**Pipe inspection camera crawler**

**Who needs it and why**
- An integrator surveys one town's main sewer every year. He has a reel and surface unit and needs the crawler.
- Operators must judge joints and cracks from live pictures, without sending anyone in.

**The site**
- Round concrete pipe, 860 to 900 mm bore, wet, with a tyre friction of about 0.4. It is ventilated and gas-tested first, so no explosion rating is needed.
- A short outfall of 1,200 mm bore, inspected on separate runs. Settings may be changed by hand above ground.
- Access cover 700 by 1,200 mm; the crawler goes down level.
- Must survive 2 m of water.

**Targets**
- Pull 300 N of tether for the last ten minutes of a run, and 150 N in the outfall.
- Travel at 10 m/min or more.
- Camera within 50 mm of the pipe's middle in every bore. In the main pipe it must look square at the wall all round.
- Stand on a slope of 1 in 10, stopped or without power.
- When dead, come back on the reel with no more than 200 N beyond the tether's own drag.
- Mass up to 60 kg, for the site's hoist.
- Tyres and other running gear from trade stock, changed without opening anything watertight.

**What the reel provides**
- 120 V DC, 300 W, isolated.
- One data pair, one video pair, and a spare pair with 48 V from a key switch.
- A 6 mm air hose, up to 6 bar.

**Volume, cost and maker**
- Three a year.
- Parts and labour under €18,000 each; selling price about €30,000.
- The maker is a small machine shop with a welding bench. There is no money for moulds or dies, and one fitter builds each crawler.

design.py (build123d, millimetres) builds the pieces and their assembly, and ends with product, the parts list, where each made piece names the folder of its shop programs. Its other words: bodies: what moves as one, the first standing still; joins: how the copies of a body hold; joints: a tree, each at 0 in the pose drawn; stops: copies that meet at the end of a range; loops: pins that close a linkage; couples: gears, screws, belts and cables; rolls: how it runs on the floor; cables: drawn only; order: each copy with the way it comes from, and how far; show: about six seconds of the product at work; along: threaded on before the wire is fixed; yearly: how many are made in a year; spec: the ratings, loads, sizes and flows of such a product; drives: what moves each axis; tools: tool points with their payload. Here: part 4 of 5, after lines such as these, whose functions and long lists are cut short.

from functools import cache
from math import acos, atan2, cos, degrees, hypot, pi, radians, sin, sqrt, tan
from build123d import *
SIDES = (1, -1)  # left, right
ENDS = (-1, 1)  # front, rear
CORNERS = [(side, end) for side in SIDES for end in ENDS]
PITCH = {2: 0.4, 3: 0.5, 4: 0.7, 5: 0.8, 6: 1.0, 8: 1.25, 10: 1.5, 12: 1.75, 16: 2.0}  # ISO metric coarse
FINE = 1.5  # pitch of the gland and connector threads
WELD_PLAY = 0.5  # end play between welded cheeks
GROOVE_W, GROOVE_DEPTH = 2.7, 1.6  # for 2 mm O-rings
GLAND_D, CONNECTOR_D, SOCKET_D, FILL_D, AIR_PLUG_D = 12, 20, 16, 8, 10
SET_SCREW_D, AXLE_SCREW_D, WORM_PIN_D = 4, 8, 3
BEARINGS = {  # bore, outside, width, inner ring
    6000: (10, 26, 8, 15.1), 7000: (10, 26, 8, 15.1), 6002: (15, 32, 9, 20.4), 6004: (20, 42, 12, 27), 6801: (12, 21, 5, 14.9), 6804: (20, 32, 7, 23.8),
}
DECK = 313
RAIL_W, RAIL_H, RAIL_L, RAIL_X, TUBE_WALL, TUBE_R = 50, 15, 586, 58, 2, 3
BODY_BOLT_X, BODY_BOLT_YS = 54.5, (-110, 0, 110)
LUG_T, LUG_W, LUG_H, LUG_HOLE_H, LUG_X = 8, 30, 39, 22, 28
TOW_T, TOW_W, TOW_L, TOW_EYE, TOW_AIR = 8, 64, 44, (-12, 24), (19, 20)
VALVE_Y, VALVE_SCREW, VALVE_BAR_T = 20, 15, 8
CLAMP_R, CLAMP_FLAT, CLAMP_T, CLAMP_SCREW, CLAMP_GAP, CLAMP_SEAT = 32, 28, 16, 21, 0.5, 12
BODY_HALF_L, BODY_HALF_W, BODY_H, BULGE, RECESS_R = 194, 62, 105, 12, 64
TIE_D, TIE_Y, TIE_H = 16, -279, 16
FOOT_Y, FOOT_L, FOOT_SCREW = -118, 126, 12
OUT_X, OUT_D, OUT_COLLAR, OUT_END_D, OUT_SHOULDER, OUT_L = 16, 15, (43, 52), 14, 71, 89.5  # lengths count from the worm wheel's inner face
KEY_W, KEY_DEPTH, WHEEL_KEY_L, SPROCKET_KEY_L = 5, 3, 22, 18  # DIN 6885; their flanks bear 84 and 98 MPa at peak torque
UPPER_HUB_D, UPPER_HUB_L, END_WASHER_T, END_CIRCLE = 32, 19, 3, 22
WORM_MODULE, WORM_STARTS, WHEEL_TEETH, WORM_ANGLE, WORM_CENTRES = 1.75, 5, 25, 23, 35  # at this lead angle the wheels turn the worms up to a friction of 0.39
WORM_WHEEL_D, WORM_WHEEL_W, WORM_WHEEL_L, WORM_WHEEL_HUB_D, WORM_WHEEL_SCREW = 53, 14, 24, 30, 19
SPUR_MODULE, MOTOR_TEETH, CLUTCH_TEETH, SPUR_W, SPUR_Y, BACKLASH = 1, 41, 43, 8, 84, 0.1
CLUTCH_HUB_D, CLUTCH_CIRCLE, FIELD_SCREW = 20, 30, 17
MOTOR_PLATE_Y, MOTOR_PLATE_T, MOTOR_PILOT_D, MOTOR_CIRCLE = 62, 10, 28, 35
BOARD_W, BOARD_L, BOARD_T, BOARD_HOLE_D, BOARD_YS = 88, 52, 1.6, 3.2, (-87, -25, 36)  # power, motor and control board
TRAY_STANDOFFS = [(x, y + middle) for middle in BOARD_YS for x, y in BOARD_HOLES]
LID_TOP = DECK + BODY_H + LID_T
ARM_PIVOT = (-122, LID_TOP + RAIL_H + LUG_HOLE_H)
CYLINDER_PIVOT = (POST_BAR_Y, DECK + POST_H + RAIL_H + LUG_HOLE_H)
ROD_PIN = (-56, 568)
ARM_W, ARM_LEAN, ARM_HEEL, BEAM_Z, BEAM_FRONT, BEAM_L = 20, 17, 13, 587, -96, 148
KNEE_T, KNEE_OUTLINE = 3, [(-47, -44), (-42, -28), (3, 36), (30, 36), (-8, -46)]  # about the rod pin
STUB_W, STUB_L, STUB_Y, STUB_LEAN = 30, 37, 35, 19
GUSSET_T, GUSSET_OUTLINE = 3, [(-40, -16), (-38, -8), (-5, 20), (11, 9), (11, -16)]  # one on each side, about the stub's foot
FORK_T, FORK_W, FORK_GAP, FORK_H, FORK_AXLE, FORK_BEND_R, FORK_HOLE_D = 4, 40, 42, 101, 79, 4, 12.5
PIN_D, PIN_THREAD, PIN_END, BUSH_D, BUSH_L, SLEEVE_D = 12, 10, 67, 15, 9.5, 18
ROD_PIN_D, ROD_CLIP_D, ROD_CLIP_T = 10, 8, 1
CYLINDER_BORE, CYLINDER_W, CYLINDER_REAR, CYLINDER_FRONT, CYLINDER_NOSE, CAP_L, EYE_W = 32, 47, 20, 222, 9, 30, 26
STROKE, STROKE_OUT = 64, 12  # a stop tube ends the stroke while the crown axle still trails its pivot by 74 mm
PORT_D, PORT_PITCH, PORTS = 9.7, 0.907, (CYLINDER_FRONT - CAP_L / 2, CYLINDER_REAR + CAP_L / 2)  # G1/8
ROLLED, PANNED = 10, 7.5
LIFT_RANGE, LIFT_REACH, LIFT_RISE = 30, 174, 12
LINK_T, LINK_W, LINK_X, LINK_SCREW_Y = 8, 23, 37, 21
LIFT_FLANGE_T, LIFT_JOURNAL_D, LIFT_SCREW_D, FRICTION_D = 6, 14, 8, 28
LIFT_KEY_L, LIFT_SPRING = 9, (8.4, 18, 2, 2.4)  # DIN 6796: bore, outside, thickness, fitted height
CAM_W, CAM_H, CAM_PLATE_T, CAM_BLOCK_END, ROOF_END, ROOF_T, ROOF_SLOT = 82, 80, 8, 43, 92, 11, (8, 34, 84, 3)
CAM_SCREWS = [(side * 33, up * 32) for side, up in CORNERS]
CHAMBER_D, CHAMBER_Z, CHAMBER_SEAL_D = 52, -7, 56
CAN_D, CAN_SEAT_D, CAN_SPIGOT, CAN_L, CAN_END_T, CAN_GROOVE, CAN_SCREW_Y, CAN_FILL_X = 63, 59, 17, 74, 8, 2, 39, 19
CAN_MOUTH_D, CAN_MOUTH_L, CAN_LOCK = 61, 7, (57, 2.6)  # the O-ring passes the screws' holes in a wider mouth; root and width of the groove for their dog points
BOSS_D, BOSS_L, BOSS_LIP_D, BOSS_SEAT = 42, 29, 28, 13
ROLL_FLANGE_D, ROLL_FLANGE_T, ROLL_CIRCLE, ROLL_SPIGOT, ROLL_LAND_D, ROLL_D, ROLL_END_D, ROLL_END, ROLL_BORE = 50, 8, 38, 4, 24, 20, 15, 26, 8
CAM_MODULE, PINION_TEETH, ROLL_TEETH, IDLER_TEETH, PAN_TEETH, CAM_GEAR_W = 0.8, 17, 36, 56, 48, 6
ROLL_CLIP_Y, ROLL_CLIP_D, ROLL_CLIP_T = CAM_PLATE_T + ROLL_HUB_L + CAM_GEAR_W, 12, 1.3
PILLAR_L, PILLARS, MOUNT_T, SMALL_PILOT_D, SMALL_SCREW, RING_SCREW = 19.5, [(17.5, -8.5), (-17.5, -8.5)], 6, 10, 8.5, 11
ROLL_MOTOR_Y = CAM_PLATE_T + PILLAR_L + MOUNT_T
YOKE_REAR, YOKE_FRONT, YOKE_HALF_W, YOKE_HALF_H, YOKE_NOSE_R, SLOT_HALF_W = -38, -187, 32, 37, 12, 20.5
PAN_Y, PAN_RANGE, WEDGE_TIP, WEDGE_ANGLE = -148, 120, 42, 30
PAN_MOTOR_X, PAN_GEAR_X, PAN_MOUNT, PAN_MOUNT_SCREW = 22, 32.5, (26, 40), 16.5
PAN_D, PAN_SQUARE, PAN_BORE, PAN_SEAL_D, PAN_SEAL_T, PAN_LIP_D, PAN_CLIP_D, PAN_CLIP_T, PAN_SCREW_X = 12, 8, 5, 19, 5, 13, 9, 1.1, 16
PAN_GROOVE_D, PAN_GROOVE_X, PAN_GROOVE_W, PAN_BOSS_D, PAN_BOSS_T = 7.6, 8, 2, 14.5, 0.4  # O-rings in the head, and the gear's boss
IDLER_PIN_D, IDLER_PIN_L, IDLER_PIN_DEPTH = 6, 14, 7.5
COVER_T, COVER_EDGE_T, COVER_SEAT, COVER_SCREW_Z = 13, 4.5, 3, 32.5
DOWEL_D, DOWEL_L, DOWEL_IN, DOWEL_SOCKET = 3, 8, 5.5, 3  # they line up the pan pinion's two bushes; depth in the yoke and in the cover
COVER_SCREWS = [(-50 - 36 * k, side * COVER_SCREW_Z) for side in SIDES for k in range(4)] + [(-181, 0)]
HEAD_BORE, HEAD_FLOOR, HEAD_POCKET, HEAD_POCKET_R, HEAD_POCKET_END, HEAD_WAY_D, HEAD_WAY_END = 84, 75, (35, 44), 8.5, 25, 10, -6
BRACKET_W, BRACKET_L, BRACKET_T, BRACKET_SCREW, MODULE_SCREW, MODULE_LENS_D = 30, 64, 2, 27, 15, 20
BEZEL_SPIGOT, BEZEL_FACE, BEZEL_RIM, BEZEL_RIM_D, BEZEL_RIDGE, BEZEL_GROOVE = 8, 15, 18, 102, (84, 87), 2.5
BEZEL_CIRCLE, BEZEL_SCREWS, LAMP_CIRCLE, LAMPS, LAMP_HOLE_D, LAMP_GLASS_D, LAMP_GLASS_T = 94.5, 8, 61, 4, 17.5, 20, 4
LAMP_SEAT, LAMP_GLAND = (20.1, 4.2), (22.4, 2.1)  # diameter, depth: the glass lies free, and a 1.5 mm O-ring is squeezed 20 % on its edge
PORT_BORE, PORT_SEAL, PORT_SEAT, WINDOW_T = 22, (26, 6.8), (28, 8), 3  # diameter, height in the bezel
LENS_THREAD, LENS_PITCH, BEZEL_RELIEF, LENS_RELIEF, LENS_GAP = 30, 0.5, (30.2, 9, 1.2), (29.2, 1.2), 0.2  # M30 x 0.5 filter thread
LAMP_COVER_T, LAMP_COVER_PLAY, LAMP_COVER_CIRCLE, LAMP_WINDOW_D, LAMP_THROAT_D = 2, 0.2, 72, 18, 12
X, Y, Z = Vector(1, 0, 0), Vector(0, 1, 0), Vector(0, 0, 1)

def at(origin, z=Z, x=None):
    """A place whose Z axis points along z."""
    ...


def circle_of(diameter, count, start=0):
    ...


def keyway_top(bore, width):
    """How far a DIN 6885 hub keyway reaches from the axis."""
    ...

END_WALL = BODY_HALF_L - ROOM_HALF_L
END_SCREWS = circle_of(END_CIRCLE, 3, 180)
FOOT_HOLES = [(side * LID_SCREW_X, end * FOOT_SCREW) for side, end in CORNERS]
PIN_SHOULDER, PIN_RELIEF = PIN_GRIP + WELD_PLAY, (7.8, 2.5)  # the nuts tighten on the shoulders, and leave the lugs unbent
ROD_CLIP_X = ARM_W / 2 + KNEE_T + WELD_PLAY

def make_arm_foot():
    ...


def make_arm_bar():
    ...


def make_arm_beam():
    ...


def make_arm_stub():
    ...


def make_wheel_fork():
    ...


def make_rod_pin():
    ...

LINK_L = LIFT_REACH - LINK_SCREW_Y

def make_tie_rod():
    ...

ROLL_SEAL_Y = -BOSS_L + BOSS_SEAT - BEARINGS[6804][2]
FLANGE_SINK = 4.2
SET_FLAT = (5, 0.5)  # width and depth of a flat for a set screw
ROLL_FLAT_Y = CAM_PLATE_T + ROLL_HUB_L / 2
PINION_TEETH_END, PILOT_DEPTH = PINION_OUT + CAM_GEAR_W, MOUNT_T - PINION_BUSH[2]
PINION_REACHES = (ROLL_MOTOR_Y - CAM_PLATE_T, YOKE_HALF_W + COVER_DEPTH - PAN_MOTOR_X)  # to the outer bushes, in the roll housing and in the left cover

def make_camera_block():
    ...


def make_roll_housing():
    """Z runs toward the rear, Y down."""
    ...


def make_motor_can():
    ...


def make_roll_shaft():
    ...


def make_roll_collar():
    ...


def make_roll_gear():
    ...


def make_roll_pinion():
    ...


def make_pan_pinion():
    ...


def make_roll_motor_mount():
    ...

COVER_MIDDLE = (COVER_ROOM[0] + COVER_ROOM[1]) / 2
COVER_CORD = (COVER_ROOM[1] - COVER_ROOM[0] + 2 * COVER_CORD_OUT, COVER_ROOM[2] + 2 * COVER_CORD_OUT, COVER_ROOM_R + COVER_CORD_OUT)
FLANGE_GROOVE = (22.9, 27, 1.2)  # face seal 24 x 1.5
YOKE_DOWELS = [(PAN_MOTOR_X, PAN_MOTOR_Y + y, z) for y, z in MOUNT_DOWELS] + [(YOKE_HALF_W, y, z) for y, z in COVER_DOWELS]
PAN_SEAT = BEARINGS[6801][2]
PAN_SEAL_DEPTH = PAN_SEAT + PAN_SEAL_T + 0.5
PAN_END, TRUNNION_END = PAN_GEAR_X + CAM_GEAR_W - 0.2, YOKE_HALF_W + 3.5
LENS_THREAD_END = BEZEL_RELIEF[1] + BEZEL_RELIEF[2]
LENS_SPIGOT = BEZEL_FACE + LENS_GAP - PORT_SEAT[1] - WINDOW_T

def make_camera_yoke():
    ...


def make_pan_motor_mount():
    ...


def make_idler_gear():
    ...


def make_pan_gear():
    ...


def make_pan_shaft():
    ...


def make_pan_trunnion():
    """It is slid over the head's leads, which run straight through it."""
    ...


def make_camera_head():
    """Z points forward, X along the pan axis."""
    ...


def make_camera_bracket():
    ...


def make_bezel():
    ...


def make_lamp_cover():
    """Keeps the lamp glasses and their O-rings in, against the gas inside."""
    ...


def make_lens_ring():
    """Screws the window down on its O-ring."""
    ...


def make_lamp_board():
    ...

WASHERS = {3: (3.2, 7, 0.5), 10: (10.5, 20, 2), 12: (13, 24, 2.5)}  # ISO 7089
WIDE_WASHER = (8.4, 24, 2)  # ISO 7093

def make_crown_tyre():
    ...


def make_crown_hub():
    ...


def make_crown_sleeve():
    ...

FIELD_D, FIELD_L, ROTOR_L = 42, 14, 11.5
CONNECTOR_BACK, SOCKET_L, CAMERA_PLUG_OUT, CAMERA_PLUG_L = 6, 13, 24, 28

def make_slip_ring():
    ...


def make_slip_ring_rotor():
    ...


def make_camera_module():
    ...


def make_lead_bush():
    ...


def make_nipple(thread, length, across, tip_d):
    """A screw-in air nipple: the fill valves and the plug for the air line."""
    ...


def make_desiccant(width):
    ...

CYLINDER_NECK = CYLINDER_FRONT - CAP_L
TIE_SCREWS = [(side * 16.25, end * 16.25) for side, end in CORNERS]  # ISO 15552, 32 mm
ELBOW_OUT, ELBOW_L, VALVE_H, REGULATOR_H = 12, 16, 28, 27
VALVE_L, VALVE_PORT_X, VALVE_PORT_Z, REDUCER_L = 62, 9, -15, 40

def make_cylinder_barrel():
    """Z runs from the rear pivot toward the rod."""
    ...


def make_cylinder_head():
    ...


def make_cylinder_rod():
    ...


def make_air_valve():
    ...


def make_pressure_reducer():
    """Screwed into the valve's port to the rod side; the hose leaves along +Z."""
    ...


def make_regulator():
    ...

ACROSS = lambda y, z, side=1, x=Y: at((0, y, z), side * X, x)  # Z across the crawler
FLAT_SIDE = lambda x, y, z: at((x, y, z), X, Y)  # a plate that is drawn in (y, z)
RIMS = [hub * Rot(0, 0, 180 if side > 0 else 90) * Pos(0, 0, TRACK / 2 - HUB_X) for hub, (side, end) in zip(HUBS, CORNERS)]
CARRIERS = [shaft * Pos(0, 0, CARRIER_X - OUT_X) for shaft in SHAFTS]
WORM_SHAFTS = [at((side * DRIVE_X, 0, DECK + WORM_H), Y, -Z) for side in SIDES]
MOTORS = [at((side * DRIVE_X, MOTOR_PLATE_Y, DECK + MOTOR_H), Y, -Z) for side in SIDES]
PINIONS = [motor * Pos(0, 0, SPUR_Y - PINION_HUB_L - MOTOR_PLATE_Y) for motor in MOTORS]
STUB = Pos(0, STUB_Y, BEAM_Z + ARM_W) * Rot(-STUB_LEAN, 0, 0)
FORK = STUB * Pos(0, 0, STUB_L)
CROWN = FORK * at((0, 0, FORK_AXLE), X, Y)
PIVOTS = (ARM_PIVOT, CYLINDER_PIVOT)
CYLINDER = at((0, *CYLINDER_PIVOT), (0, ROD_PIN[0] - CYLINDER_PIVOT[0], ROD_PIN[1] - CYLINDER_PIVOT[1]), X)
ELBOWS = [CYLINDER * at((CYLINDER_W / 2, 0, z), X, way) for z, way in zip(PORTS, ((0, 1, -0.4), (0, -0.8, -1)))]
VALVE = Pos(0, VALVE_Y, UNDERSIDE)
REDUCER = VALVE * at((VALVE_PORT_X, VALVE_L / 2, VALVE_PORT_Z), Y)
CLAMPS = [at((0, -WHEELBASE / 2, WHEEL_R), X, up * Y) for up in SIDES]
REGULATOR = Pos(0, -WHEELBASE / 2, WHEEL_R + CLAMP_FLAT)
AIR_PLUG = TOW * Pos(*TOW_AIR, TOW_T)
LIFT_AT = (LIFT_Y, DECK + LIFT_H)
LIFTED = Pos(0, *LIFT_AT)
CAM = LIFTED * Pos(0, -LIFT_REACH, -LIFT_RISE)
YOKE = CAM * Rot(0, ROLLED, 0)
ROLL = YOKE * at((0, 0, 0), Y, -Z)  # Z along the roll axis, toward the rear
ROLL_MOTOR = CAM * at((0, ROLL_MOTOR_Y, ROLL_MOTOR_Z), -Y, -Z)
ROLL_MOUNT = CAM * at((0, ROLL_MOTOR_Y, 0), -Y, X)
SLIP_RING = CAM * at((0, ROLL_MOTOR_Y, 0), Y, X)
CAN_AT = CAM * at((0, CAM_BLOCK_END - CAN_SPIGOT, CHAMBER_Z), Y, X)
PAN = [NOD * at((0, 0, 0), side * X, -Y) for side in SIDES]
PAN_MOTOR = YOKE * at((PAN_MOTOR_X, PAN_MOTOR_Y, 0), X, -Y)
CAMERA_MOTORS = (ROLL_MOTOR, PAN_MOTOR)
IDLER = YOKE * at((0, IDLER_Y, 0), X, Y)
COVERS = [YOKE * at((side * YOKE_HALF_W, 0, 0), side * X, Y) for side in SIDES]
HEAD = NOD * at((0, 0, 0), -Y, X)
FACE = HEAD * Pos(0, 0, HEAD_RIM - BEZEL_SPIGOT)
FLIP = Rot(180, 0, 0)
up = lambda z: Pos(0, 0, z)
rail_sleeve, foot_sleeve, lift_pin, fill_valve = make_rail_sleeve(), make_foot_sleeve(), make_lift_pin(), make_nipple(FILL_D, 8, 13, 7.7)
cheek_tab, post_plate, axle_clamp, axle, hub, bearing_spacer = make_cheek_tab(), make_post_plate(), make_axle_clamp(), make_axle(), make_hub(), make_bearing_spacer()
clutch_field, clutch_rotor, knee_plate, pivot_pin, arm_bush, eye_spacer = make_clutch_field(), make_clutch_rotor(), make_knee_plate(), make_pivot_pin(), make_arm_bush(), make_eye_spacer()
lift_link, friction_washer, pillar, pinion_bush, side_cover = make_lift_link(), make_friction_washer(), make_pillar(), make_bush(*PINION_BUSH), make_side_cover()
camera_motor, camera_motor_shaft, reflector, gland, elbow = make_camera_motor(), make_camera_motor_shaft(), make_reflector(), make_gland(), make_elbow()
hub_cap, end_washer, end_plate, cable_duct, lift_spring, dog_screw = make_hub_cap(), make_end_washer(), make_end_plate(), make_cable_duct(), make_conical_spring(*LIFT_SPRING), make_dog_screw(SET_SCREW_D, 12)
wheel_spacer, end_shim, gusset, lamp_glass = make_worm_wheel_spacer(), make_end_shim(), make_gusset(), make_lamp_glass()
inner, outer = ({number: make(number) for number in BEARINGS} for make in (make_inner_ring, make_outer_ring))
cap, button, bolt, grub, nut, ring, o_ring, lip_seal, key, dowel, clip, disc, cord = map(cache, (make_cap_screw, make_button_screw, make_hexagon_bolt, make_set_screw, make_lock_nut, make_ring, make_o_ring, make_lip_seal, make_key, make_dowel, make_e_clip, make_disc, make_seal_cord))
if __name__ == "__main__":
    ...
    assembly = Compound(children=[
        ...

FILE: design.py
        Pos(0, FOOT_Y, LID_TOP + RAIL_H / 2) * make_arm_foot(),  # Arm foot-1
        *[Pos(x, FOOT_Y + y, LID_TOP) * foot_sleeve for x, y in FOOT_HOLES],  # Foot sleeve
        *[Pos(x, FOOT_Y + y, LID_TOP + RAIL_H) * button(5, 35) for x, y in FOOT_HOLES],  # Foot screw
        Pos(0, *ARM_PIVOT) * Rot(-ARM_LEAN, 0, 0) * make_arm_bar(),  # Arm bar-1
        at((0, BEAM_FRONT, BEAM_Z + ARM_W / 2), Y, X) * make_arm_beam(),  # Arm beam-1
        STUB * make_arm_stub(),  # Arm stub-1
        *[FLAT_SIDE(side * (ARM_W + KNEE_T) / 2 - KNEE_T / 2, *ROD_PIN) * knee_plate for side in SIDES],  # Knee plate
        *[FLAT_SIDE(side * (ARM_W + GUSSET_T) / 2 - GUSSET_T / 2, STUB_Y, BEAM_Z + ARM_W) * gusset for side in SIDES],  # Gusset
        FORK * make_wheel_fork(),  # Wheel fork-1
        *[ACROSS(*ARM_PIVOT, side) * up(ARM_W / 2) * FLIP * arm_bush for side in SIDES],  # Arm bush
        *[ACROSS(*pivot) * pivot_pin for pivot in PIVOTS],  # Pivot pin
        *[ACROSS(*pivot, side) * up(PIN_SHOULDER) * ring(*WASHERS[10]) for pivot in PIVOTS for side in SIDES],  # Pivot washer
        *[ACROSS(*pivot, side) * up(PIN_SHOULDER + WASHERS[10][2]) * nut(PIN_THREAD) for pivot in PIVOTS for side in SIDES],  # Pivot nut
        *[ACROSS(*pivot, side) * up(x) * eye_spacer for pivot, x in ((CYLINDER_PIVOT, (EYE_W + WELD_PLAY) / 2), *[(pivot, LUG_X + LUG_T) for pivot in PIVOTS]) for side in SIDES],  # Eye spacer
        CROWN * make_crown_tyre(),  # Crown tyre-1
        CROWN * make_crown_hub(),  # Crown hub-1
        CROWN * make_crown_sleeve(),  # Crown sleeve-1
        *[CROWN * turn * up(FORK_GAP / 2 + FORK_T) * ring(*WASHERS[12]) for turn in (up(0), FLIP)],  # Crown washer
        CROWN * FLIP * up(FORK_GAP / 2 + FORK_T + WASHERS[12][2]) * bolt(12, 70),  # Crown bolt-1
        CROWN * up(FORK_GAP / 2 + FORK_T + WASHERS[12][2]) * nut(12),  # Crown nut-1
        CYLINDER * make_cylinder_barrel(),  # Cylinder barrel-1
        CYLINDER * make_cylinder_head(),  # Cylinder head-1
        *[CYLINDER * Pos(*spot, CYLINDER_FRONT - 5) * cap(5, 35) for spot in TIE_SCREWS],  # Cylinder screw
        CYLINDER * make_cylinder_rod(),  # Cylinder rod-1
        *[place * elbow for place in ELBOWS],  # Elbow
        ACROSS(*ROD_PIN) * make_rod_pin(),  # Rod pin-1
        *[ACROSS(*ROD_PIN, side, -Y) * up(ROD_CLIP_X) * clip(ROD_CLIP_D, 16, ROD_CLIP_T) for side in SIDES],  # Rod clip
        VALVE * make_air_valve(),  # Air valve-1
        REDUCER * make_pressure_reducer(),  # Pressure reducer-1
        *[VALVE * Pos(0, end * VALVE_SCREW, -VALVE_H) * FLIP * cap(5, 35) for end in ENDS],  # Valve screw
        *[place * axle_clamp for place in CLAMPS],  # Axle clamp
        *[place * at((CLAMP_SCREW, CLAMP_SEAT, 0), Y) * cap(5, 20) for place in CLAMPS],  # Clamp screw
        REGULATOR * make_regulator(),  # Regulator-1
        AIR_PLUG * make_nipple(10, TOW_T, 14, 10),  # Air plug-1

        ACROSS(TIE_Y, DECK + TIE_H) * make_tie_rod(),  # Tie rod-1
        *[ACROSS(*LIFT_AT, side) * up(LINK_X) * lift_pin for side in SIDES],  # Lift pin
        *[ACROSS(*LIFT_AT, side) * up(LINK_X + LINK_T) * friction_washer for side in SIDES],  # Friction washer
        *[ACROSS(*LIFT_AT, side) * up(BODY_HALF_W) * lift_spring for side in SIDES],  # Lift spring
        *[ACROSS(*LIFT_AT, side) * up(BODY_HALF_W + LIFT_SPRING[3]) * ring(*WIDE_WASHER) for side in SIDES],  # Lift washer
        *[ACROSS(*LIFT_AT, side) * up(BODY_HALF_W + LIFT_SPRING[3] + WIDE_WASHER[2]) * button(LIFT_SCREW_D, 30) for side in SIDES],  # Lift screw
        *[LIFTED * FLAT_SIDE(side * (LINK_X + LINK_T / 2) - LINK_T / 2, 0, 0) * lift_link for side in SIDES],  # Lift link
        *[LIFTED * ACROSS(-LINK_L, 0, side) * up(LINK_X + LINK_T) * button(6, 16) for side in SIDES],  # Link screw
        CAM * make_camera_block(),  # Camera block-1
        CAM * at((0, CAM_PLATE_T + GROOVE_DEPTH - 1, CHAMBER_Z), Y) * o_ring(CHAMBER_SEAL_D, 2),  # Chamber seal-1
        CAN_AT * up(CAN_GROOVE + GROOVE_W / 2) * o_ring(CHAMBER_SEAL_D, 2),  # Chamber seal-2
        CAN_AT * make_motor_can(),  # Motor can-1
        *[CAM * ACROSS(CAN_SCREW_Y, CHAMBER_Z, side) * up(CAN_LOCK[0] / 2 + 12) * dog_screw for side in SIDES],  # Can screw
        CAM * at((0, 0, 0), Y, X) * make_roll_housing(),  # Roll housing-1
        *[CAM * at((x, 0, z), -Y) * button(4, 16) for x, z in CAM_SCREWS],  # Roll housing screw
        *[ROLL * up(y) * inner[6804] for y in (ROLL_SEAL_Y, CAM_PLATE_T - BEARINGS[6804][2])],  # Roll bearing inner
        *[ROLL * up(y) * outer[6804] for y in (ROLL_SEAL_Y, CAM_PLATE_T - BEARINGS[6804][2])],  # Roll bearing outer
        ROLL * up(-BOSS_L) * lip_seal(ROLL_LAND_D, BEARINGS[6804][1], 5),  # Roll seal-1
        ROLL * make_roll_shaft(),  # Roll shaft-1
        *[ROLL * Pos(*spot, YOKE_REAR + ROLL_FLANGE_T - FLANGE_SINK) * cap(4, 10) for spot in circle_of(ROLL_CIRCLE, 4, 45)],  # Flange screw
        ROLL * up(YOKE_REAR - FLANGE_GROOVE[2] + 0.75) * o_ring(24, 1.5),  # Flange seal-1
        ROLL * up(YOKE_REAR) * make_roll_collar(),  # Roll collar-1
        ROLL * up(CAM_PLATE_T) * make_roll_gear(),  # Roll gear-1
        ROLL * at((0, ROLL_END_D / 2 - SET_FLAT[1] + 4, ROLL_FLAT_Y), Y) * grub(3, 4),  # Roll gear screw-1
        ROLL * up(ROLL_CLIP_Y) * clip(ROLL_CLIP_D, 23, ROLL_CLIP_T),  # Roll clip-1
        *[CAM * at((x, CAM_PLATE_T, z), Y) * pillar for x, z in PILLARS],  # Pillar
        *[CAM * at((x, ROLL_MOTOR_Y, z), Y) * cap(3, 30) for x, z in PILLARS],  # Pillar screw
        ROLL_MOUNT * make_roll_motor_mount(),  # Roll motor mount-1
        SLIP_RING * make_slip_ring(),  # Slip ring-1
        SLIP_RING * make_slip_ring_rotor(),  # Slip ring rotor-1
        *[ROLL_MOUNT * Pos(way * RING_SCREW, 0, MOUNT_T) * cap(2, 10) for way in SIDES],  # Slip ring screw
        *[place * camera_motor for place in CAMERA_MOTORS],  # Camera motor
        *[place * camera_motor_shaft for place in CAMERA_MOTORS],  # Camera motor shaft
        *[place * Pos(0, way * SMALL_SCREW, MOUNT_T) * cap(2, 10) for place in CAMERA_MOTORS for way in SIDES],  # Camera motor screw
        ROLL_MOTOR * make_roll_pinion(),  # Roll pinion-1
        PAN_MOTOR * make_pan_pinion(),  # Pan pinion-1
        *[place * up(z) * pinion_bush for place, reach in zip(CAMERA_MOTORS, PINION_REACHES) for z in (PILOT_DEPTH, reach)],  # Pinion bush

        YOKE * make_camera_yoke(),  # Camera yoke-1
        *[place * side_cover for place in COVERS],  # Side cover
        *[place * Pos(COVER_MIDDLE, 0, GROOVE_DEPTH - 1) * cord(*COVER_CORD, 2) for place in COVERS],  # Cover seal
        *[place * Pos(*spot, COVER_SEAT) * cap(3, 8) for place in COVERS for spot in COVER_SCREWS],  # Cover screw
        PAN_MOTOR * make_pan_motor_mount(),  # Pan motor mount-1
        *[PAN_MOTOR * Pos(0, way * PAN_MOUNT_SCREW, MOUNT_T) * cap(3, 12) for way in SIDES],  # Pan mount screw

        *[YOKE * at(mouth, X) * up(-DOWEL_IN) * dowel(DOWEL_D, DOWEL_L) for mouth in YOKE_DOWELS],  # Yoke dowel
        IDLER * up(YOKE_HALF_W - IDLER_PIN_DEPTH) * dowel(IDLER_PIN_D, IDLER_PIN_L),  # Idler pin-1
        IDLER * up(PAN_GEAR_X) * Rot(0, 0, 180 / IDLER_TEETH) * make_idler_gear(),  # Idler gear-1
        PAN[0] * up(PAN_GEAR_X) * make_pan_gear(),  # Pan gear-1
        PAN[0] * up(PAN_GEAR_X + CAM_GEAR_W) * ring(4.3, 12, 1),  # Pan gear washer-1
        PAN[0] * up(PAN_GEAR_X + CAM_GEAR_W + 1) * button(4, 8),  # Pan gear screw-1
        PAN[0] * make_pan_shaft(),  # Pan shaft-1
        PAN[1] * make_pan_trunnion(),  # Pan trunnion-1
        *[place * up(PAN_GROOVE_X) * o_ring(7.5, 1.5) for place in PAN],  # Neck seal
        PAN[1] * up(TRUNNION_END) * FLIP * make_lead_bush(),  # Lead bush-1
        PAN[1] * up(YOKE_HALF_W) * clip(PAN_CLIP_D, 18.5, PAN_CLIP_T),  # Pan clip-1
        *[place * up(YOKE_HALF_W - PAN_SEAT) * inner[6801] for place in PAN],  # Pan bearing inner
        *[place * up(YOKE_HALF_W - PAN_SEAT) * outer[6801] for place in PAN],  # Pan bearing outer
        *[place * up(YOKE_HALF_W - PAN_SEAL_DEPTH) * lip_seal(PAN_D, PAN_SEAL_D, PAN_SEAL_T) for place in PAN],  # Pan seal
        HEAD * make_camera_head(),  # Camera head-1
        *[place * at((0, PAN_D / 2 - SET_FLAT[1] + 10, PAN_SCREW_X), Y) * grub(4, 10) for place in PAN],  # Head set screw
        HEAD * Pos(-BRACKET_SCREW, 0, HEAD_FLOOR) * make_desiccant(14),  # Head desiccant-1
        HEAD * up(HEAD_FLOOR) * make_camera_bracket(),  # Camera bracket-1
        *[HEAD * Pos(0, way * BRACKET_SCREW, HEAD_FLOOR + BRACKET_T) * cap(3, 8) for way in SIDES],  # Bracket screw
        HEAD * up(HEAD_FLOOR) * make_camera_module(),  # Camera module-1
        *[HEAD * Pos(0, way * MODULE_SCREW, HEAD_FLOOR + BRACKET_T) * cap(2, 6) for way in SIDES],  # Module screw
        FACE * make_bezel(),  # Bezel-1
        FACE * up(BEZEL_GROOVE + GROOVE_W / 2) * o_ring(80, 2),  # Bezel seal-1
        *[FACE * Pos(*spot, BEZEL_FACE) * cap(3, 14) for spot in circle_of(BEZEL_CIRCLE, BEZEL_SCREWS, 180 / BEZEL_SCREWS)],  # Bezel screw
        FACE * up(-BOARD_T) * make_lamp_board(),  # Lamp board-1
        *[FACE * Pos(*spot, -BOARD_T) * FLIP * button(3, 8) for spot in circle_of(LAMP_CIRCLE, LAMPS)],  # Lamp board screw
        *[FACE * Pos(*spot) * reflector for spot in circle_of(LAMP_CIRCLE, LAMPS, 45)],  # Reflector
        *[FACE * Pos(*spot, BEZEL_FACE - LAMP_SEAT[1]) * lamp_glass for spot in circle_of(LAMP_CIRCLE, LAMPS, 45)],  # Lamp glass
        *[FACE * Pos(*spot, BEZEL_FACE - LAMP_GLAND[1] / 2) * o_ring(19.5, 1.5) for spot in circle_of(LAMP_CIRCLE, LAMPS, 45)],  # Lamp seal
        FACE * up(BEZEL_FACE) * make_lamp_cover(),  # Lamp cover-1
        *[FACE * Pos(*spot, BEZEL_FACE + LAMP_COVER_T) * button(3, 8) for spot in circle_of(LAMP_COVER_CIRCLE, LAMPS)],  # Lamp cover screw
        FACE * up(PORT_SEAL[1] + 0.75) * o_ring(23, 1.5),  # Window seal-1
        FACE * up(PORT_SEAT[1]) * disc(PORT_SEAT[0] - 0.1, WINDOW_T),  # Window-1
        FACE * up(BEZEL_FACE + LENS_GAP) * make_lens_ring(),  # Lens ring-1
    ])


# ---------------------------------------------------------------- Product
def n(piece, *numbers):
    """The names of copies."""
    return [f"{piece}-{k}" for k in numbers or (1,)]


def of(piece, k, each=1):
    """The copies that belong to the k-th corner or side, counted from 0."""
    return n(piece, *range(k * each + 1, (k + 1) * each + 1))


def every(piece, count):
    return of(piece, 0, count)


def way(place, direction=Z):
    """A direction of that place in the product's frame."""
    return [round(v, 6) for v in (place * Pos(direction)).position - place.position]


def spot(place, x=0, y=0, z=0):
    return [round(v, 3) for v in (place * Pos(x, y, z)).position]


def made(material, finish, *pieces, **more):
    return {piece: {"folder": piece.lower().replace(" ", "_"), "material": material, "finish": finish, **more} for piece in pieces}


def bought(name, *pieces, **more):
    return {piece: {"bought": name, **more} for piece in pieces}


def thread(d, start, end, male=False, pitch=None):
    return {"male": male, "d": d, "pitch": pitch or PITCH[d], "from": list(start), "to": list(end)}


def put(copies, direction=None, travel=40, **more):
    return {"put": copies, **({"from": list(direction), "travel": travel} if direction else {}), **more}


def one_by_one(copies, direction, travel=40):
    return [put([copy], direction, travel) for copy in copies]


def group(name, *order):
    return {"group": name, "steps": list(order)}


def bearing(name, k):
    return n(f"{name} bearing inner", k) + n(f"{name} bearing outer", k)


def hinge(name, on, place, axis=Z, **more):
    return {"name": name, "type": "hinge", "on": on, "moves": name, "at": spot(place), "axis": way(place, axis), **more}


STEEL, STAINLESS, ALUMINIUM, BRONZE = "mild steel S235", "stainless steel 303", "aluminium 6061-T6", "phosphor bronze"
TURQUOISE, BLUE, SILVER, BLACK, BROWN = "#3f9cc0 paint", "#44629f paint", "#aaa2a6 paint", "#17171c paint", "#74463c paint"
ANODISED = "anodised aluminium"  # so is the painted aluminium, under its paint; no bronze or brass touches the wet side of either
CORNER_NAMES, SIDE_NAMES, END_NAMES = ("left front", "left rear", "right front", "right rear"), ("left", "right"), ("front", "rear")
DRIVE_MOTOR = "DC motor 42 V 90 W 3000 rpm with 16:1 planetary gearhead, keyed shaft, spring-applied brake 12 V and encoder"
CAMERA_MOTOR = "DC motor 22 mm 12 V 3 W with 470:1 gearhead, slip clutch and encoder"
CLUTCH = "spring-engaged tooth clutch, 8 N m, released by 48 V 8 W"
AIR_CYLINDER = "pneumatic cylinder 32 x 100 with a 36 mm stop tube, double-acting, rear eye 12, rod eye 10"
END_BEARING = "angular contact ball bearing 7000, 10 x 26 x 8, 30 degrees, sealed"
ROAD_WHEEL, CROWN_WHEEL, SLIP_RING_NAME = "pneumatic wheel 3.00-4 with tube and steel rim", "rubber wheel 125 x 36 with ball bearing hub", "capsule slip ring, 18 ways, 2 A"
PORT_THREAD = lambda z: thread(PORT_D, (CYLINDER_W / 2, 0, z), (CYLINDER_W / 2 - 8, 0, z), pitch=PORT_PITCH)

PIECES = {
    **made(STEEL, TURQUOISE, "Rail", "Cross tube", "Valve bar", "Rail sleeve", "Leg", "Axle block", "Cheek tab", "Post plate", "Post bar", "Lug", "Towing eye", "Lifting eye",
           "Arm foot", "Foot sleeve", "Arm bar", "Arm beam", "Arm stub", "Knee plate", "Gusset", "Wheel fork"),
    **made(ALUMINIUM, BLUE, "Housing", "Lid"),
    **made(ALUMINIUM, "aluminium", "Hub", "Bearing plate", "End plate", "Cable duct", "Motor plate", "Motor cradle", "Pillar", "Roll motor mount", "Pan motor mount"),
    **made(ALUMINIUM, ANODISED, "Seal carrier", "Axle clamp", "Guard post"),
    **made(ALUMINIUM, BROWN, "Tie rod"),
    **made(ALUMINIUM, ANODISED, "Lens ring", threads=[thread(LENS_THREAD, (0, 0, -LENS_SPIGOT), (0, 0, -LENS_RELIEF[1]), True, LENS_PITCH)]),
    **made(ALUMINIUM, SILVER, "Camera block", "Roll housing", "Camera yoke", "Side cover", "Camera head"),
    **made(ALUMINIUM, BLACK, "Motor can", "Roll collar"),
    **made(ALUMINIUM, BLACK, "Bezel", threads=[thread(LENS_THREAD, (0, 0, BEZEL_FACE), (0, 0, LENS_THREAD_END), pitch=LENS_PITCH)]),
    **made("aluminium 5052-H32", "aluminium", "Board tray", "Converter plate", "Camera bracket"),
    **made("aluminium 5052-H32", BLACK, "Lamp cover"),
    **made("aluminium 5052-H32", TURQUOISE, "Guard plate", "Guard face", "Guard rim"),
    **made("stainless steel 304", "stainless steel", "Shim", "End shim", "End washer"),
    **made(STAINLESS, "stainless steel", "Axle", "Bearing spacer", "Output shaft", "Worm wheel spacer", "Pivot pin", "Eye spacer", "Rod pin", "Lift pin", "Roll shaft", "Pan shaft", "Pan trunnion"),
    **made("alloy steel 42CrMo4", "steel", "Worm shaft", "Motor pinion", "Clutch gear", "Roll pinion", "Pan pinion"),
    **made(BRONZE, "bronze", "Arm bush"),
    **made("phenolic laminate", "#6b4a2e plastic", "Friction washer"),
    **made(STEEL, BROWN, "Lift link"),
    **made("brass C360", "brass", "Roll gear", "Idler gear", "Pan gear"),
    **made("FR4", "green", "Control board", "Motor board", "Power board", "Lamp board"),
    **{piece: {"bought": name, "finish": "stainless steel"} for name, pieces in {
        "ISO4762 M2x6": ["Module screw"], "ISO4762 M2x10": ["Slip ring screw", "Camera motor screw"], "ISO4762 M3x8": ["Cover screw", "Bracket screw"],
        "ISO4762 M3x12": ["Converter screw", "Pan mount screw"], "ISO4762 M3x14": ["Clutch gear screw", "Bezel screw"], "ISO4762 M3x18": ["Field screw"], "ISO4762 M3x20": ["Resistor screw"], "ISO4762 M3x30": ["Pillar screw"],
        "ISO4762 M4x10": ["Flange screw", "End washer screw"], "ISO4762 M4x12": ["Carrier screw"], "ISO4762 M4x16": ["Motor screw"],
        "ISO4762 M5x12": ["End screw"], "ISO4762 M5x16": ["Floor screw", "Earth screw"], "ISO4762 M5x20": ["Clamp screw", "Wall screw"], "ISO4762 M5x35": ["Cylinder screw", "Valve screw"], "ISO4762 M6x16": ["Sprocket screw"],
        "ISO4762 M8x20": ["Wheel screw"], "ISO4762 M8x45": ["Body screw"], "ISO4017 M6x16": ["Tab screw"], "ISO4017 M12x70": ["Crown bolt"],
        "ISO7380 M3x6": ["Board screw"], "ISO7380 M3x8": ["Lamp board screw", "Lamp cover screw"], "ISO7380 M4x8": ["Pan gear screw"], "ISO7380 M4x10": ["Tray screw", "Converter plate screw", "Guard plate screw", "Guard post screw", "Guard screw"], "ISO7380 M4x16": ["Roll housing screw"],
        "ISO7380 M5x20": ["Lid screw"], "ISO7380 M5x35": ["Foot screw"], "ISO7380 M6x16": ["Link screw"], "ISO7380 M8x30": ["Lift screw"],
        "ISO4026 M3x4": ["Roll gear screw"], "ISO4026 M4x5": ["Worm wheel screw", "Motor pinion screw"],
        "ISO4026 M4x10": ["Head set screw"], "ISO4026 M8x8": ["Axle set screw"],
        "ISO10511 M3": ["Converter nut", "Resistor nut"], "ISO7040 M5": ["Earth nut"], "ISO7040 M10": ["Pivot nut"], "ISO7040 M12": ["Crown nut"], "ISO7040 M16": ["Axle nut"],
        "ISO7089 M3": ["Resistor washer"], "ISO7089 M10": ["Pivot washer"], "ISO7089 M12": ["Crown washer"],
        "ISO2338 3x8": ["Yoke dowel"], "ISO2338 3x16": ["Worm pin"], "ISO2338 6x14": ["Idler pin"], "DIN6799 8": ["Rod clip"], "DIN6799 9": ["Pan clip"], "DIN6799 12": ["Roll clip", "Worm wheel clip"], "STANDOFF M3x5": ["Standoff"],
    }.items() for piece in pieces},
    **{f"{name} bearing {part}": {"bought": f"BEARING {number}"} for name, number in (("Wheel", 6004), ("Output", 6002), ("Worm", 6000), ("Roll", 6804), ("Pan", 6801)) for part in ("inner", "outer")},  # all 2RS
    **bought(END_BEARING, "End bearing inner", material="bearing steel 100Cr6", finish="steel", grams=6),
    **bought(END_BEARING, "End bearing outer", material="bearing steel 100Cr6", finish="steel", grams=13),
    **bought("wrapped plain bush ISO 3547, 6 x 8 x 4, bronze lined with PTFE", "Pinion bush", material=BRONZE, finish="bronze"),
    **bought("parallel key DIN 6885 A 5 x 5 x 22", "Output key", material="steel C45", finish="steel"),
    **bought("parallel key DIN 6885 AB 5 x 5 x 18", "Sprocket key", material="stainless steel 420", finish="stainless steel"),
    **bought("conical spring washer DIN 6796, 8.4 x 18 x 2, free height 2.6", "Lift spring", material="stainless spring steel 301", finish="stainless steel"),
    **bought("set screw with dog point ISO 4028 M4 x 12", "Can screw", material="stainless steel 304", finish="stainless steel", threads=[thread(4, (0, 0, 0), (0, 0, -10), True)]),
    **bought("catalogue worm for 35 mm centres, 5:1, module 1.75, 5 starts, case-hardened and ground, bore 10", "Worm", material="case-hardening steel 16MnCr5", finish="steel", grams=55),
    **bought("catalogue worm wheel for 35 mm centres, 5:1, 25 teeth, throated, 15 N m in grease at 2800 rpm of the worm and 24 N m at 165, bore 15 with keyway", "Worm wheel", material=BRONZE, finish="bronze", grams=240,
             threads=[thread(SET_SCREW_D, (WORM_WHEEL_HUB_D / 2, 0, WORM_WHEEL_SCREW), (keyway_top(OUT_D, KEY_W), 0, WORM_WHEEL_SCREW))]),
    **{piece: {"bought": f"ORING {size}"} for piece, size in (("Carrier seal", "36x2"), ("Chamber seal", "56x2"), ("Flange seal", "24x1.5"), ("Bezel seal", "80x2"), ("Lamp seal", "19.5x1.5"), ("Window seal", "23x1.5"), ("Neck seal", "7.5x1.5"))},
    **{piece: {"bought": name, "material": "rubber NBR", "finish": "black rubber"} for piece, name in (
        ("Lid seal", "O-ring 292 x 3 NBR"), ("Cover seal", "O-ring 106 x 2 NBR"), ("Output seal", "double-lip shaft seal 15 x 26 x 7 NBR"),
        ("Hub seal", "double-lip shaft seal 25 x 42 x 7 NBR"), ("Hub cap", "sealing end cap 42 x 7 NBR"),
        ("Roll seal", "double-lip shaft seal 24 x 32 x 5 NBR"), ("Pan seal", "shaft seal 12 x 19 x 5 NBR, two opposed lips, for 1 bar"))},
    **{piece: {"bought": name, "material": "stainless steel 304", "finish": "stainless steel"} for piece, name in (
        ("Tab shim", "shim ring DIN 988, 6 x 12 x 0.5, picked to fill the gap"), ("Pan gear washer", "washer ISO 7093, 4.3 x 12 x 1"), ("Body washer", "washer ISO 7093, 8.4 x 24 x 2"),
        ("Floor seal", "bonded sealing washer M5, 5.7 x 10 x 1"), ("Wall seal", "bonded sealing washer M5, 5.7 x 10 x 1"), ("Resistor seal", "bonded sealing washer M3, 3.6 x 7.5 x 1"),
        ("Rotor shim", "precision shim ring 12 x 15 x 0.5"), ("Clutch key", "parallel key DIN 6885 A 4 x 4 x 12"), ("Motor key", "parallel key DIN 6885 A 4 x 4 x 12"))},
    **bought("brass washer ISO 7093, 8.4 x 24 x 2", "Lift washer", material="brass C260", finish="brass"),
    **bought("GLAND M12", "Gland"),
    **bought("crimp ring terminal M5", "Earth tag", material="brass C260", finish="tin"),
    **bought("nylon cable bush for an 8 mm hole", "Tray bush", material="PA6", finish="white plastic"),
    **bought("nylon cable bush for a 14 mm hole", "Cradle bush", material="PA6", finish="white plastic"),
    **bought("nylon cable bush for a 5 mm hole", "Lead bush", material="PA6", finish="white plastic"),
    **bought(ROAD_WHEEL, "Tyre", material="rubber NR", finish="#38322f rubber", grams=800),
    **bought(ROAD_WHEEL, "Inner tube", material="rubber", finish="black rubber", grams=130),
    **bought(ROAD_WHEEL, "Rim", material=STEEL, finish="#4a4d55 paint", grams=520),
    **bought(CROWN_WHEEL, "Crown tyre", material="rubber NR", finish="#2c282c rubber", grams=300),
    **bought(CROWN_WHEEL, "Crown hub", material="PA6", finish="black plastic", grams=90),
    **bought(CROWN_WHEEL, "Crown sleeve", material=STEEL, finish="zinc steel", grams=45),
    **bought("roller chain ISO 606 06B-1, 74 links, coated", "Chain", material="steel C45", finish="#4d4748 paint", grams=290),
    **bought("sprocket 06B-1, 16 teeth, bore 14 with keyway, three M4 in its hub, coated", "Upper sprocket", material="steel C45", finish="blackened steel", grams=110,
             threads=[thread(4, (x, y, UPPER_HUB_L), (x, y, UPPER_HUB_L - 9)) for x, y in END_SCREWS]),
    **bought("plate sprocket 06B-1, 34 teeth, bore 50, coated", "Lower sprocket", material="steel C45", finish="blackened steel", grams=250),
    **bought(DRIVE_MOTOR, "Drive motor", finish="#2b2d33 paint", grams=1150, threads=[thread(4, (x, y, 0), (x, y, -9)) for x, y in circle_of(MOTOR_CIRCLE, 4)]),
    **bought(DRIVE_MOTOR, "Drive motor shaft", finish="steel", grams=45),
    **bought(CLUTCH, "Clutch field", finish="blackened steel", grams=100, threads=[thread(3, (0, s * FIELD_SCREW, FIELD_L), (0, s * FIELD_SCREW, FIELD_L - 8)) for s in SIDES]),
    **bought(CLUTCH, "Clutch rotor", finish="steel", grams=120, threads=[thread(3, (x, y, 0), (x, y, 8)) for x, y in circle_of(CLUTCH_CIRCLE, 3)]),
    **bought(CAMERA_MOTOR, "Camera motor", finish="steel", grams=85, threads=[thread(2, (0, s * SMALL_SCREW, 0), (0, s * SMALL_SCREW, -5.5)) for s in SIDES]),
    **bought(CAMERA_MOTOR, "Camera motor shaft", finish="steel", grams=3),
    **bought(SLIP_RING_NAME, "Slip ring", finish="black plastic", grams=15, threads=[thread(2, (s * RING_SCREW, 0, 0), (s * RING_SCREW, 0, 5)) for s in SIDES]),
    **bought(SLIP_RING_NAME, "Slip ring rotor", finish="black plastic", grams=4),
    **bought("zoom camera module 10x, 12 V 3 W", "Camera module", finish="black plastic", grams=80, threads=[thread(2, (0, s * MODULE_SCREW, 0), (0, s * MODULE_SCREW, -5.5)) for s in SIDES]),
    **bought("LED reflector 17.4 mm, 40 degrees", "Reflector", material="PC", finish="#f1e6d8 plastic"),
    **bought("toughened glass disc 20 x 4, edge polished and bevelled", "Lamp glass", material="glass", finish="clear"),
    **bought("sapphire window 28 x 3", "Window", material="glass", finish="clear"),
    **bought("isolated DC/DC converter, chassis mount, covered screw terminals, 120 V to 42 V, 300 W", "Converter", finish="black plastic", grams=95),
    **bought("power resistor TO-247, 5.6 ohm 100 W, with an insulated base", "Brake resistor", finish="black plastic", grams=4),
    **bought("sealed bulkhead socket for the tether, with pigtails, 10 pins, 300 V 10 A, M20 x 1.5", "Tether connector", finish="stainless steel", grams=85, threads=[thread(20, (0, 0, 0), (0, 0, -END_WALL), True, FINE)]),
    **bought("sealed stainless bulkhead socket M12, 17 pins, 1.5 A, with pigtails, M16 x 1.5", "Camera socket", finish="stainless steel", grams=25,
             threads=[thread(SOCKET_D, (0, 0, 0), (0, 0, -END_WALL), True, FINE), thread(12, (0, 0, SOCKET_L), (0, 0, 4.5), True, 1)]),
    **bought("angled plug M12, 17 pins, IP68, moulded on its cable", "Camera plug", finish="black plastic", grams=20, threads=[thread(12, (0, 0, 5), (0, 0, SOCKET_L), pitch=1)]),
    **bought("stainless gas fill valve M8 with sealing ring, relieving at 0.8 bar", "Fill valve", finish="stainless steel", grams=14, threads=[thread(8, (0, 0, 0), (0, 0, -8), True)]),
    **bought("self-adhesive silica gel cartridge 24 x 36 x 9", "Desiccant", finish="white plastic", grams=9),
    **bought("self-adhesive silica gel cartridge 14 x 36 x 9", "Head desiccant", finish="white plastic", grams=5),
    **bought(AIR_CYLINDER, "Cylinder barrel", finish="#1d1b26 paint", grams=560, threads=[PORT_THREAD(PORTS[1]), *[thread(5, (x, y, CYLINDER_NECK), (x, y, CYLINDER_NECK - 14)) for x, y in TIE_SCREWS]]),
    **bought(AIR_CYLINDER, "Cylinder head", finish="aluminium", grams=150, threads=[PORT_THREAD(PORTS[0])]),
    **bought(AIR_CYLINDER, "Cylinder rod", finish="chrome", grams=290),
    **bought("two-way throttle elbow G1/8, for 6 mm hose", "Elbow", finish="nickel", grams=22, threads=[thread(PORT_D, (0, 0, 0), (0, 0, -6), True, PORT_PITCH)]),
    **bought("solenoid valve 5/3, sprung to a centre that vents both ports, two coils 12 V 2 W, IP68, for 6 mm hose", "Air valve", finish="#1d1b26 paint", grams=280,
             threads=[thread(PORT_D, (VALVE_PORT_X, VALVE_L / 2, VALVE_PORT_Z), (VALVE_PORT_X, VALVE_L / 2 - 8, VALVE_PORT_Z), pitch=PORT_PITCH)]),
    **bought("in-line pressure reducer G1/8, preset to 1 bar, with free return flow, for 6 mm hose", "Pressure reducer", finish="nickel", grams=30, threads=[thread(PORT_D, (0, 0, 0), (0, 0, -6), True, PORT_PITCH)]),
    **bought("relieving pressure regulator 0 to 6 bar, for 6 mm hose", "Regulator", finish="#7d93a8 paint", grams=150, threads=[thread(6, (0, 0, 0), (0, 0, -8), True)]),
    **bought("bulkhead air plug M10 for 6 mm hose", "Air plug", finish="brass", grams=20, threads=[thread(10, (0, 0, 0), (0, 0, -TOW_T), True)]),
}

BODIES = {
    "frame": [],
    **{f"{name} wheel": [c for piece, each in (("Hub", 1), ("Wheel bearing outer", 2), ("Hub seal", 1), ("Hub cap", 1), ("Lower sprocket", 1), ("Sprocket screw", 4), ("Rim", 1), ("Tyre", 1), ("Inner tube", 1), ("Wheel screw", 4)) for c in of(piece, k, each)]
       for k, name in enumerate(CORNER_NAMES)},
    **{f"{name} shaft": [c for piece, each in (("Output shaft", 1), ("Output bearing inner", 2), ("Output key", 1), ("Sprocket key", 1), ("Worm wheel spacer", 1), ("Worm wheel", 1), ("Worm wheel clip", 1), ("Worm wheel screw", 1), ("Upper sprocket", 1), ("End washer", 1), ("End washer screw", 3), ("End screw", 1)) for c in of(piece, k, each)]
       for k, name in enumerate(CORNER_NAMES)},
    **{f"{name} worm": [c for piece, each in (("Worm shaft", 1), ("Worm", 2), ("Worm pin", 2), ("Worm bearing inner", 2), ("Rotor shim", 1), ("End bearing inner", 2), ("Clutch rotor", 1), ("Clutch key", 1), ("Clutch gear", 1), ("Clutch gear screw", 3)) for c in of(piece, k, each)]
       for k, name in enumerate(SIDE_NAMES)},
    **{f"{name} motor": of("Drive motor shaft", k) + of("Motor key", k) + of("Motor pinion", k) + of("Motor pinion screw", k) for k, name in enumerate(SIDE_NAMES)},
    "arm": ["Arm bar-1", "Arm beam-1", "Arm stub-1", "Wheel fork-1", "Crown sleeve-1", "Crown bolt-1", "Crown nut-1", "Rod pin-1",
            *[c for piece in ("Knee plate", "Gusset", "Arm bush", "Crown washer", "Rod clip") for c in every(piece, 2)]],
    "crown wheel": ["Crown tyre-1", "Crown hub-1"],
    "cylinder": ["Cylinder barrel-1", "Cylinder head-1", *every("Cylinder screw", 4), *every("Elbow", 2)],
    "rod": ["Cylinder rod-1"],
    "camera lift": ["Camera block-1", "Motor can-1", "Gland-2", "Fill valve-2", "Roll housing-1", "Roll seal-1", "Roll motor mount-1", "Slip ring-1", "Camera motor-1", *every("Roll housing screw", 4),
             *[c for piece in ("Lift link", "Link screw", "Chamber seal", "Can screw", "Roll bearing outer", "Pillar", "Pillar screw", "Slip ring screw", "Camera motor screw", "Pinion bush") for c in every(piece, 2)]],
    "camera roll": ["Camera yoke-1", "Roll shaft-1", "Flange seal-1", "Roll collar-1", "Roll gear-1", "Roll gear screw-1", "Roll clip-1", "Slip ring rotor-1", "Camera motor-2", "Pan motor mount-1", "Idler pin-1",
             *of("Camera motor screw", 1, 2), *of("Pinion bush", 1, 2), *every("Yoke dowel", 4), *every("Flange screw", 4), *every("Cover screw", 2 * len(COVER_SCREWS)),
             *[c for piece in ("Roll bearing inner", "Side cover", "Cover seal", "Pan mount screw", "Pan bearing outer", "Pan seal") for c in every(piece, 2)]],
    **{f"{name} motor": of("Camera motor shaft", k) + n(f"{name.title()} pinion") for k, name in enumerate(("roll", "pan"))},
    "idler": ["Idler gear-1"],
    "camera pan": ["Camera head-1", "Pan shaft-1", "Pan trunnion-1", "Pan gear-1", "Pan gear washer-1", "Pan gear screw-1", "Pan clip-1", "Lead bush-1", "Head desiccant-1", "Camera bracket-1", "Camera module-1",
            "Bezel-1", "Bezel seal-1", "Lamp board-1", "Lamp cover-1", "Window seal-1", "Window-1", "Lens ring-1",
            *every("Bezel screw", BEZEL_SCREWS), *[c for piece in ("Pan bearing inner", "Neck seal", "Head set screw", "Bracket screw", "Module screw") for c in every(piece, 2)],
            *[c for piece in ("Lamp board screw", "Reflector", "Lamp glass", "Lamp seal", "Lamp cover screw") for c in every(piece, LAMPS)]],
}


def joined(how, copies, *others):
    return [[copy, other, how] for copy in copies for other in others]


# Welds are MIG fillets; the sleeves are plug-welded and dressed flush. Set screws, and screws on turning pieces or in the camera, go in with threadlocker.
# "glue" is retaining compound on tie rod and cable ducts, silicone on slip ring and reflectors, and the desiccants' own pads.
# One ring of each bearing is pressed; the other is a push fit, so that no press goes through the balls.
JOINS = [
    *[join for k in range(4) for join in joined("weld", of("Rail sleeve", k, len(BODY_BOLT_YS)), f"Rail-{k + 1}")], *joined("weld", every("Foot sleeve", 4), "Arm foot-1"),
    *joined("weld", n("Cross tube", 1, 2) + n("Valve bar"), "Rail-1", "Rail-2"), *joined("weld", n("Cross tube", 3, 4), "Rail-3", "Rail-4"),
    *[join for k in range(4) for join in joined("weld", of("Leg", k, 2), f"Rail-{k // 2 + 1}", f"Axle block-{k + 1}")],
    *[join for k in range(2) for join in joined("weld", of("Cheek tab", k) + of("Post plate", k) + of("Lifting eye", k, 2), f"Rail-{k + 3}")],
    *[[f"Guard rim-{k + 1}", f"Guard face-{k + 1}", "weld"] for k in range(4)],
    *joined("weld", every("Post plate", 2) + n("Lug", 3, 4), "Post bar-1"), *joined("weld", n("Lug", 1, 2), "Arm foot-1"), ["Towing eye-1", "Cross tube-4", "weld"],
    *joined("weld", ["Arm bar-1", "Arm stub-1", *every("Gusset", 2), *every("Knee plate", 2)], "Arm beam-1"), *joined("weld", every("Knee plate", 2), "Arm bar-1"), *joined("weld", ["Wheel fork-1", *every("Gusset", 2)], "Arm stub-1"),
    *[join for k in range(4) for join in (
        *joined("press", of("Wheel bearing outer", k, 2) + of("Hub seal", k) + of("Hub cap", k), f"Hub-{k + 1}"),
        *joined("press", of("Output bearing inner", k, 2) + of("Output key", k), f"Output shaft-{k + 1}"), *joined("snap", of("Worm wheel clip", k), f"Output shaft-{k + 1}"),
        *joined("press", of("Output seal", k), f"Seal carrier-{k + 1}"),
        *joined("press", of("Worm bearing inner", k), f"Worm shaft-{k // 2 + 1}"), *joined("press", of("End bearing outer", k), f"End plate-{k % 2 + 1}"),
        *joined("press", of("Worm pin", k), f"Worm-{k + 1}", f"Worm shaft-{k // 2 + 1}"))],
    *[join for k in range(2) for join in joined("press", of("Clutch key", k), f"Worm shaft-{k + 1}") + joined("press", of("Motor key", k), f"Drive motor shaft-{k + 1}")],
    ["Cable duct-1", "Motor cradle-1", "glue"], ["Cable duct-2", "Motor plate-1", "glue"], ["Cradle bush-1", "Motor cradle-1", "press"],
    *[[f"Pinion bush-{k + 1}", seat, "press"] for k, seat in enumerate(("Roll motor mount-1", "Roll housing-1", "Pan motor mount-1", "Side cover-1"))],
    *joined("press", every("Standoff", len(TRAY_STANDOFFS)) + every("Tray bush", 2), "Board tray-1"), ["Desiccant-1", "Lid-1", "glue"], ["Head desiccant-1", "Camera head-1", "glue"], ["Tie rod-1", "Housing-1", "glue"],
    *joined("press", every("Arm bush", 2), "Arm bar-1"), *joined("clamp", every("Axle clamp", 2), "Axle-1"),
    *joined("press", every("Roll bearing outer", 2) + n("Roll seal"), "Roll housing-1"), ["Roll collar-1", "Roll shaft-1", "press"], ["Slip ring rotor-1", "Roll shaft-1", "glue"],
    *joined("press", every("Pan bearing outer", 2) + every("Pan seal", 2) + n("Idler pin") + every("Yoke dowel", 4), "Camera yoke-1"), ["Lead bush-1", "Pan trunnion-1", "press"],
    *joined("glue", every("Reflector", LAMPS), "Bezel-1"),
    ["Rod clip-1", "Rod pin-1", "snap"], ["Rod clip-2", "Rod pin-1", "snap"], ["Roll clip-1", "Roll shaft-1", "snap"], ["Pan clip-1", "Pan trunnion-1", "snap"],
]

ARM_RANGE = [-5.8, 24.3]  # the ends of the cylinder's stroke; 13 degrees short of dead centre
JOINTS = [
    *[{**hinge(f"{name} wheel", "frame", rim), "axis": [1, 0, 0]} for name, rim in zip(CORNER_NAMES, RIMS)],
    *[{**hinge(f"{name} shaft", "frame", carrier), "axis": [1, 0, 0]} for name, carrier in zip(CORNER_NAMES, CARRIERS)],
    *[hinge(f"{name} worm", "frame", place) for name, place in zip(SIDE_NAMES, WORM_SHAFTS)],
    *[hinge(f"{name} motor", "frame", place) for name, place in zip(SIDE_NAMES, MOTORS)],
    hinge("arm", "frame", ACROSS(*ARM_PIVOT), range=ARM_RANGE),
    hinge("crown wheel", "arm", CROWN),
    hinge("cylinder", "frame", ACROSS(*CYLINDER_PIVOT)),
    {"name": "rod", "type": "slide", "on": "cylinder", "moves": "rod", "at": spot(CYLINDER, z=CYLINDER_FRONT), "axis": way(CYLINDER), "range": [-STROKE_OUT, STROKE - STROKE_OUT]},
    hinge("camera lift", "frame", ACROSS(*LIFT_AT, -1), range=[0, LIFT_RANGE], holds_by=["Friction washer-1", "Lift link-1"]),
    hinge("camera roll", "camera lift", ROLL),
    hinge("roll motor", "camera lift", ROLL_MOTOR, -Z),
    hinge("camera pan", "camera roll", PAN[0], range=[PANNED - PAN_RANGE, PANNED + PAN_RANGE]),
    hinge("idler", "camera roll", IDLER * up(PAN_GEAR_X)),
    hinge("pan motor", "camera roll", PAN_MOTOR),
]

WORM_RATIO = WHEEL_TEETH / WORM_STARTS
# Worms and gears run in grease. Each train is counted from its wheel or axis back to its motor, with the clutches engaged
COUPLES = [couple for k, side in enumerate(SIDE_NAMES) for couple in (
    {"follows": f"{side} front shaft", "drive": f"{side} front wheel", "between": of("Upper sprocket", 2 * k) + of("Lower sprocket", 2 * k), "belt": f"Chain-{2 * k + 1}"},
    {"follows": f"{side} worm", "drive": f"{side} front shaft", "ratio": WORM_RATIO, "between": of("Worm", 2 * k) + of("Worm wheel", 2 * k)},
    {"follows": f"{side} motor", "drive": f"{side} worm", "ratio": -CLUTCH_TEETH / MOTOR_TEETH, "between": of("Motor pinion", k) + of("Clutch gear", k)},
    {"follows": f"{side} rear shaft", "drive": f"{side} worm", "ratio": 1 / WORM_RATIO, "between": of("Worm wheel", 2 * k + 1) + of("Worm", 2 * k + 1)},
    {"follows": f"{side} rear wheel", "drive": f"{side} rear shaft", "between": of("Lower sprocket", 2 * k + 1) + of("Upper sprocket", 2 * k + 1), "belt": f"Chain-{2 * k + 2}"},
)] + [
    {"follows": "roll motor", "drive": "camera roll", "ratio": -ROLL_TEETH / PINION_TEETH, "between": ["Roll pinion-1", "Roll gear-1"]},
    {"follows": "idler", "drive": "camera pan", "ratio": -PAN_TEETH / IDLER_TEETH, "between": ["Idler gear-1", "Pan gear-1"]},
    {"follows": "pan motor", "drive": "idler", "ratio": -IDLER_TEETH / PINION_TEETH, "between": ["Pan pinion-1", "Idler gear-1"]},
]

OUT = [side * X for side, _ in CORNERS]
BACK, AHEAD, LEFT, RIGHT, FORWARD, BEHIND = way(CAM, Y), way(CAM, -Y), way(YOKE, X), way(YOKE, -X), way(HEAD), way(HEAD, -Z)
# Sockets and gland are screwed in first, and their pigtails drawn through the motor set's ducts while the body lies open above them.
# The worm set is lowered over the ducts; its only leads, the clutches', plug in on top of the control board. The lid carries no lead.
# Chains are closed with a connecting link ("wound") and O-rings are stretched into their grooves ("opened")
ORDER = [
    put(["Rail-1"]), put(n("Cross tube", 1, 2) + n("Valve bar"), -X), put(["Rail-2"], -X), put(every("Rail sleeve", 6), Z), put(every("Leg", 8), -Z), put(every("Axle block", 4), -Z),
    group("upper frame", put(["Rail-3"]), put(n("Cross tube", 3, 4), -X), put(["Rail-4"], -X), put(of("Rail sleeve", 1, 6), Z), put(["Towing eye-1"], Y), put(of("Lifting eye", 0, 2), X), put(of("Lifting eye", 1, 2), -X), put(every("Cheek tab", 2) + every("Post plate", 2), Z),
          put(["Post bar-1"], Z), put(n("Lug", 3, 4), Z)),
    group("foot", put(["Arm foot-1"]), put(every("Foot sleeve", 4), Z), put(n("Lug", 1, 2), Z)),
    group("arm", put(["Arm beam-1"]), put(["Arm bar-1"], -Z), put(["Arm stub-1"], Z), put(["Gusset-1"], X), put(["Gusset-2"], -X), put(["Wheel fork-1"], way(FORK)), put(["Knee plate-1"], X), put(["Knee plate-2"], -X),
          put(["Arm bush-1"], X), put(["Arm bush-2"], -X), put(["Crown tyre-1", "Crown hub-1", "Crown sleeve-1"], way(FORK), 120),
          put(["Crown washer-2"], -X), put(["Crown bolt-1"], -X, 90), put(["Crown washer-1"], X), put(["Crown nut-1"], X)),
    put(["Air valve-1"], -Z), put(every("Valve screw", 2), -Z), put(["Pressure reducer-1"], Y), put(every("Shim", 6), Z), put(["@upper frame"], Z),

    *[group(f"{name} cartridge", put(of("Output shaft", k)), put(bearing("Output", 2 * k + 1), -OUT[k], 60), put(bearing("Output", 2 * k + 2), OUT[k], 60), put(of("Seal carrier", k), OUT[k], 70),
            put(of("Output seal", k), OUT[k]), put(of("Carrier seal", k), in_place="opened"), put(of("Worm wheel spacer", k), -OUT[k], 60), put(of("Output key", k), Z, 20)) for k, name in enumerate(CORNER_NAMES)],
    *[group(f"{name} clutch", put(of("Clutch field", k) + of("Clutch rotor", k)), put(of("Clutch gear", k), -Y), put(of("Clutch gear screw", k, 3), -Y)) for k, name in enumerate(SIDE_NAMES)],

    *[group(f"{name} worm shaft", put(of("Worm shaft", k)), put(of("Clutch key", k), -Z, 20), put([f"@{name} clutch"], Y, 100), put(of("Rotor shim", k), Y, 70),
            put(bearing("Worm", 2 * k + 1), -Y, 70), put(bearing("Worm", 2 * k + 2), Y, 70)) for k, name in enumerate(SIDE_NAMES)],
    *[group(f"{name} end plate", put(of("End plate", k)), *[put(bearing("End", number), -ENDS[k] * Y, 20) for number in (k + 1, k + 3)]) for k, name in enumerate(END_NAMES)],
    group("worm set", put(["Bearing plate-2"]), put(["@left worm shaft"], -Y, 80), put(["@right worm shaft"], -Y, 80), put(every("Field screw", 4), Y), put(["Bearing plate-1"], -Y, 80),
          put(n("Worm", 1, 3), -Y, 60), put(n("Worm", 2, 4), Y, 60), put(every("Worm pin", 4), Z, 20),
          put(["@front end plate"], -Y, 20), put(["@rear end plate"], Y, 20)),
    group("motor set", put(["Motor plate-1"]), *[put(of("Drive motor", k) + of("Drive motor shaft", k), -Y) for k in range(2)], put(every("Motor screw", 8), Y), put(every("Motor key", 2), -Z, 30),
          *[step for k in range(2) for step in (put(of("Motor pinion", k), Y), put(of("Motor pinion screw", k), way(PINIONS[k], Y), 10))], put(["Cable duct-2"], Y), put(["Motor cradle-1"], -Y, 70), put(["Cable duct-1"], -Y), put(["Cradle bush-1"], Y, 15)),
    group("tray", put(["Board tray-1"]), put(every("Standoff", 12), -Z, 10), put(every("Tray bush", 2), Z, 10), put(["Control board-1", "Motor board-1", "Power board-1"], Z), put(every("Board screw", 12), Z)),
    group("converter", put(["Converter plate-1"]), put(["Converter-1"], Z), put(every("Converter screw", 4), Z), put(every("Converter nut", 4), -Z)),
    group("lid", put(["Lid-1"]), put(["Desiccant-1"], -Z)),
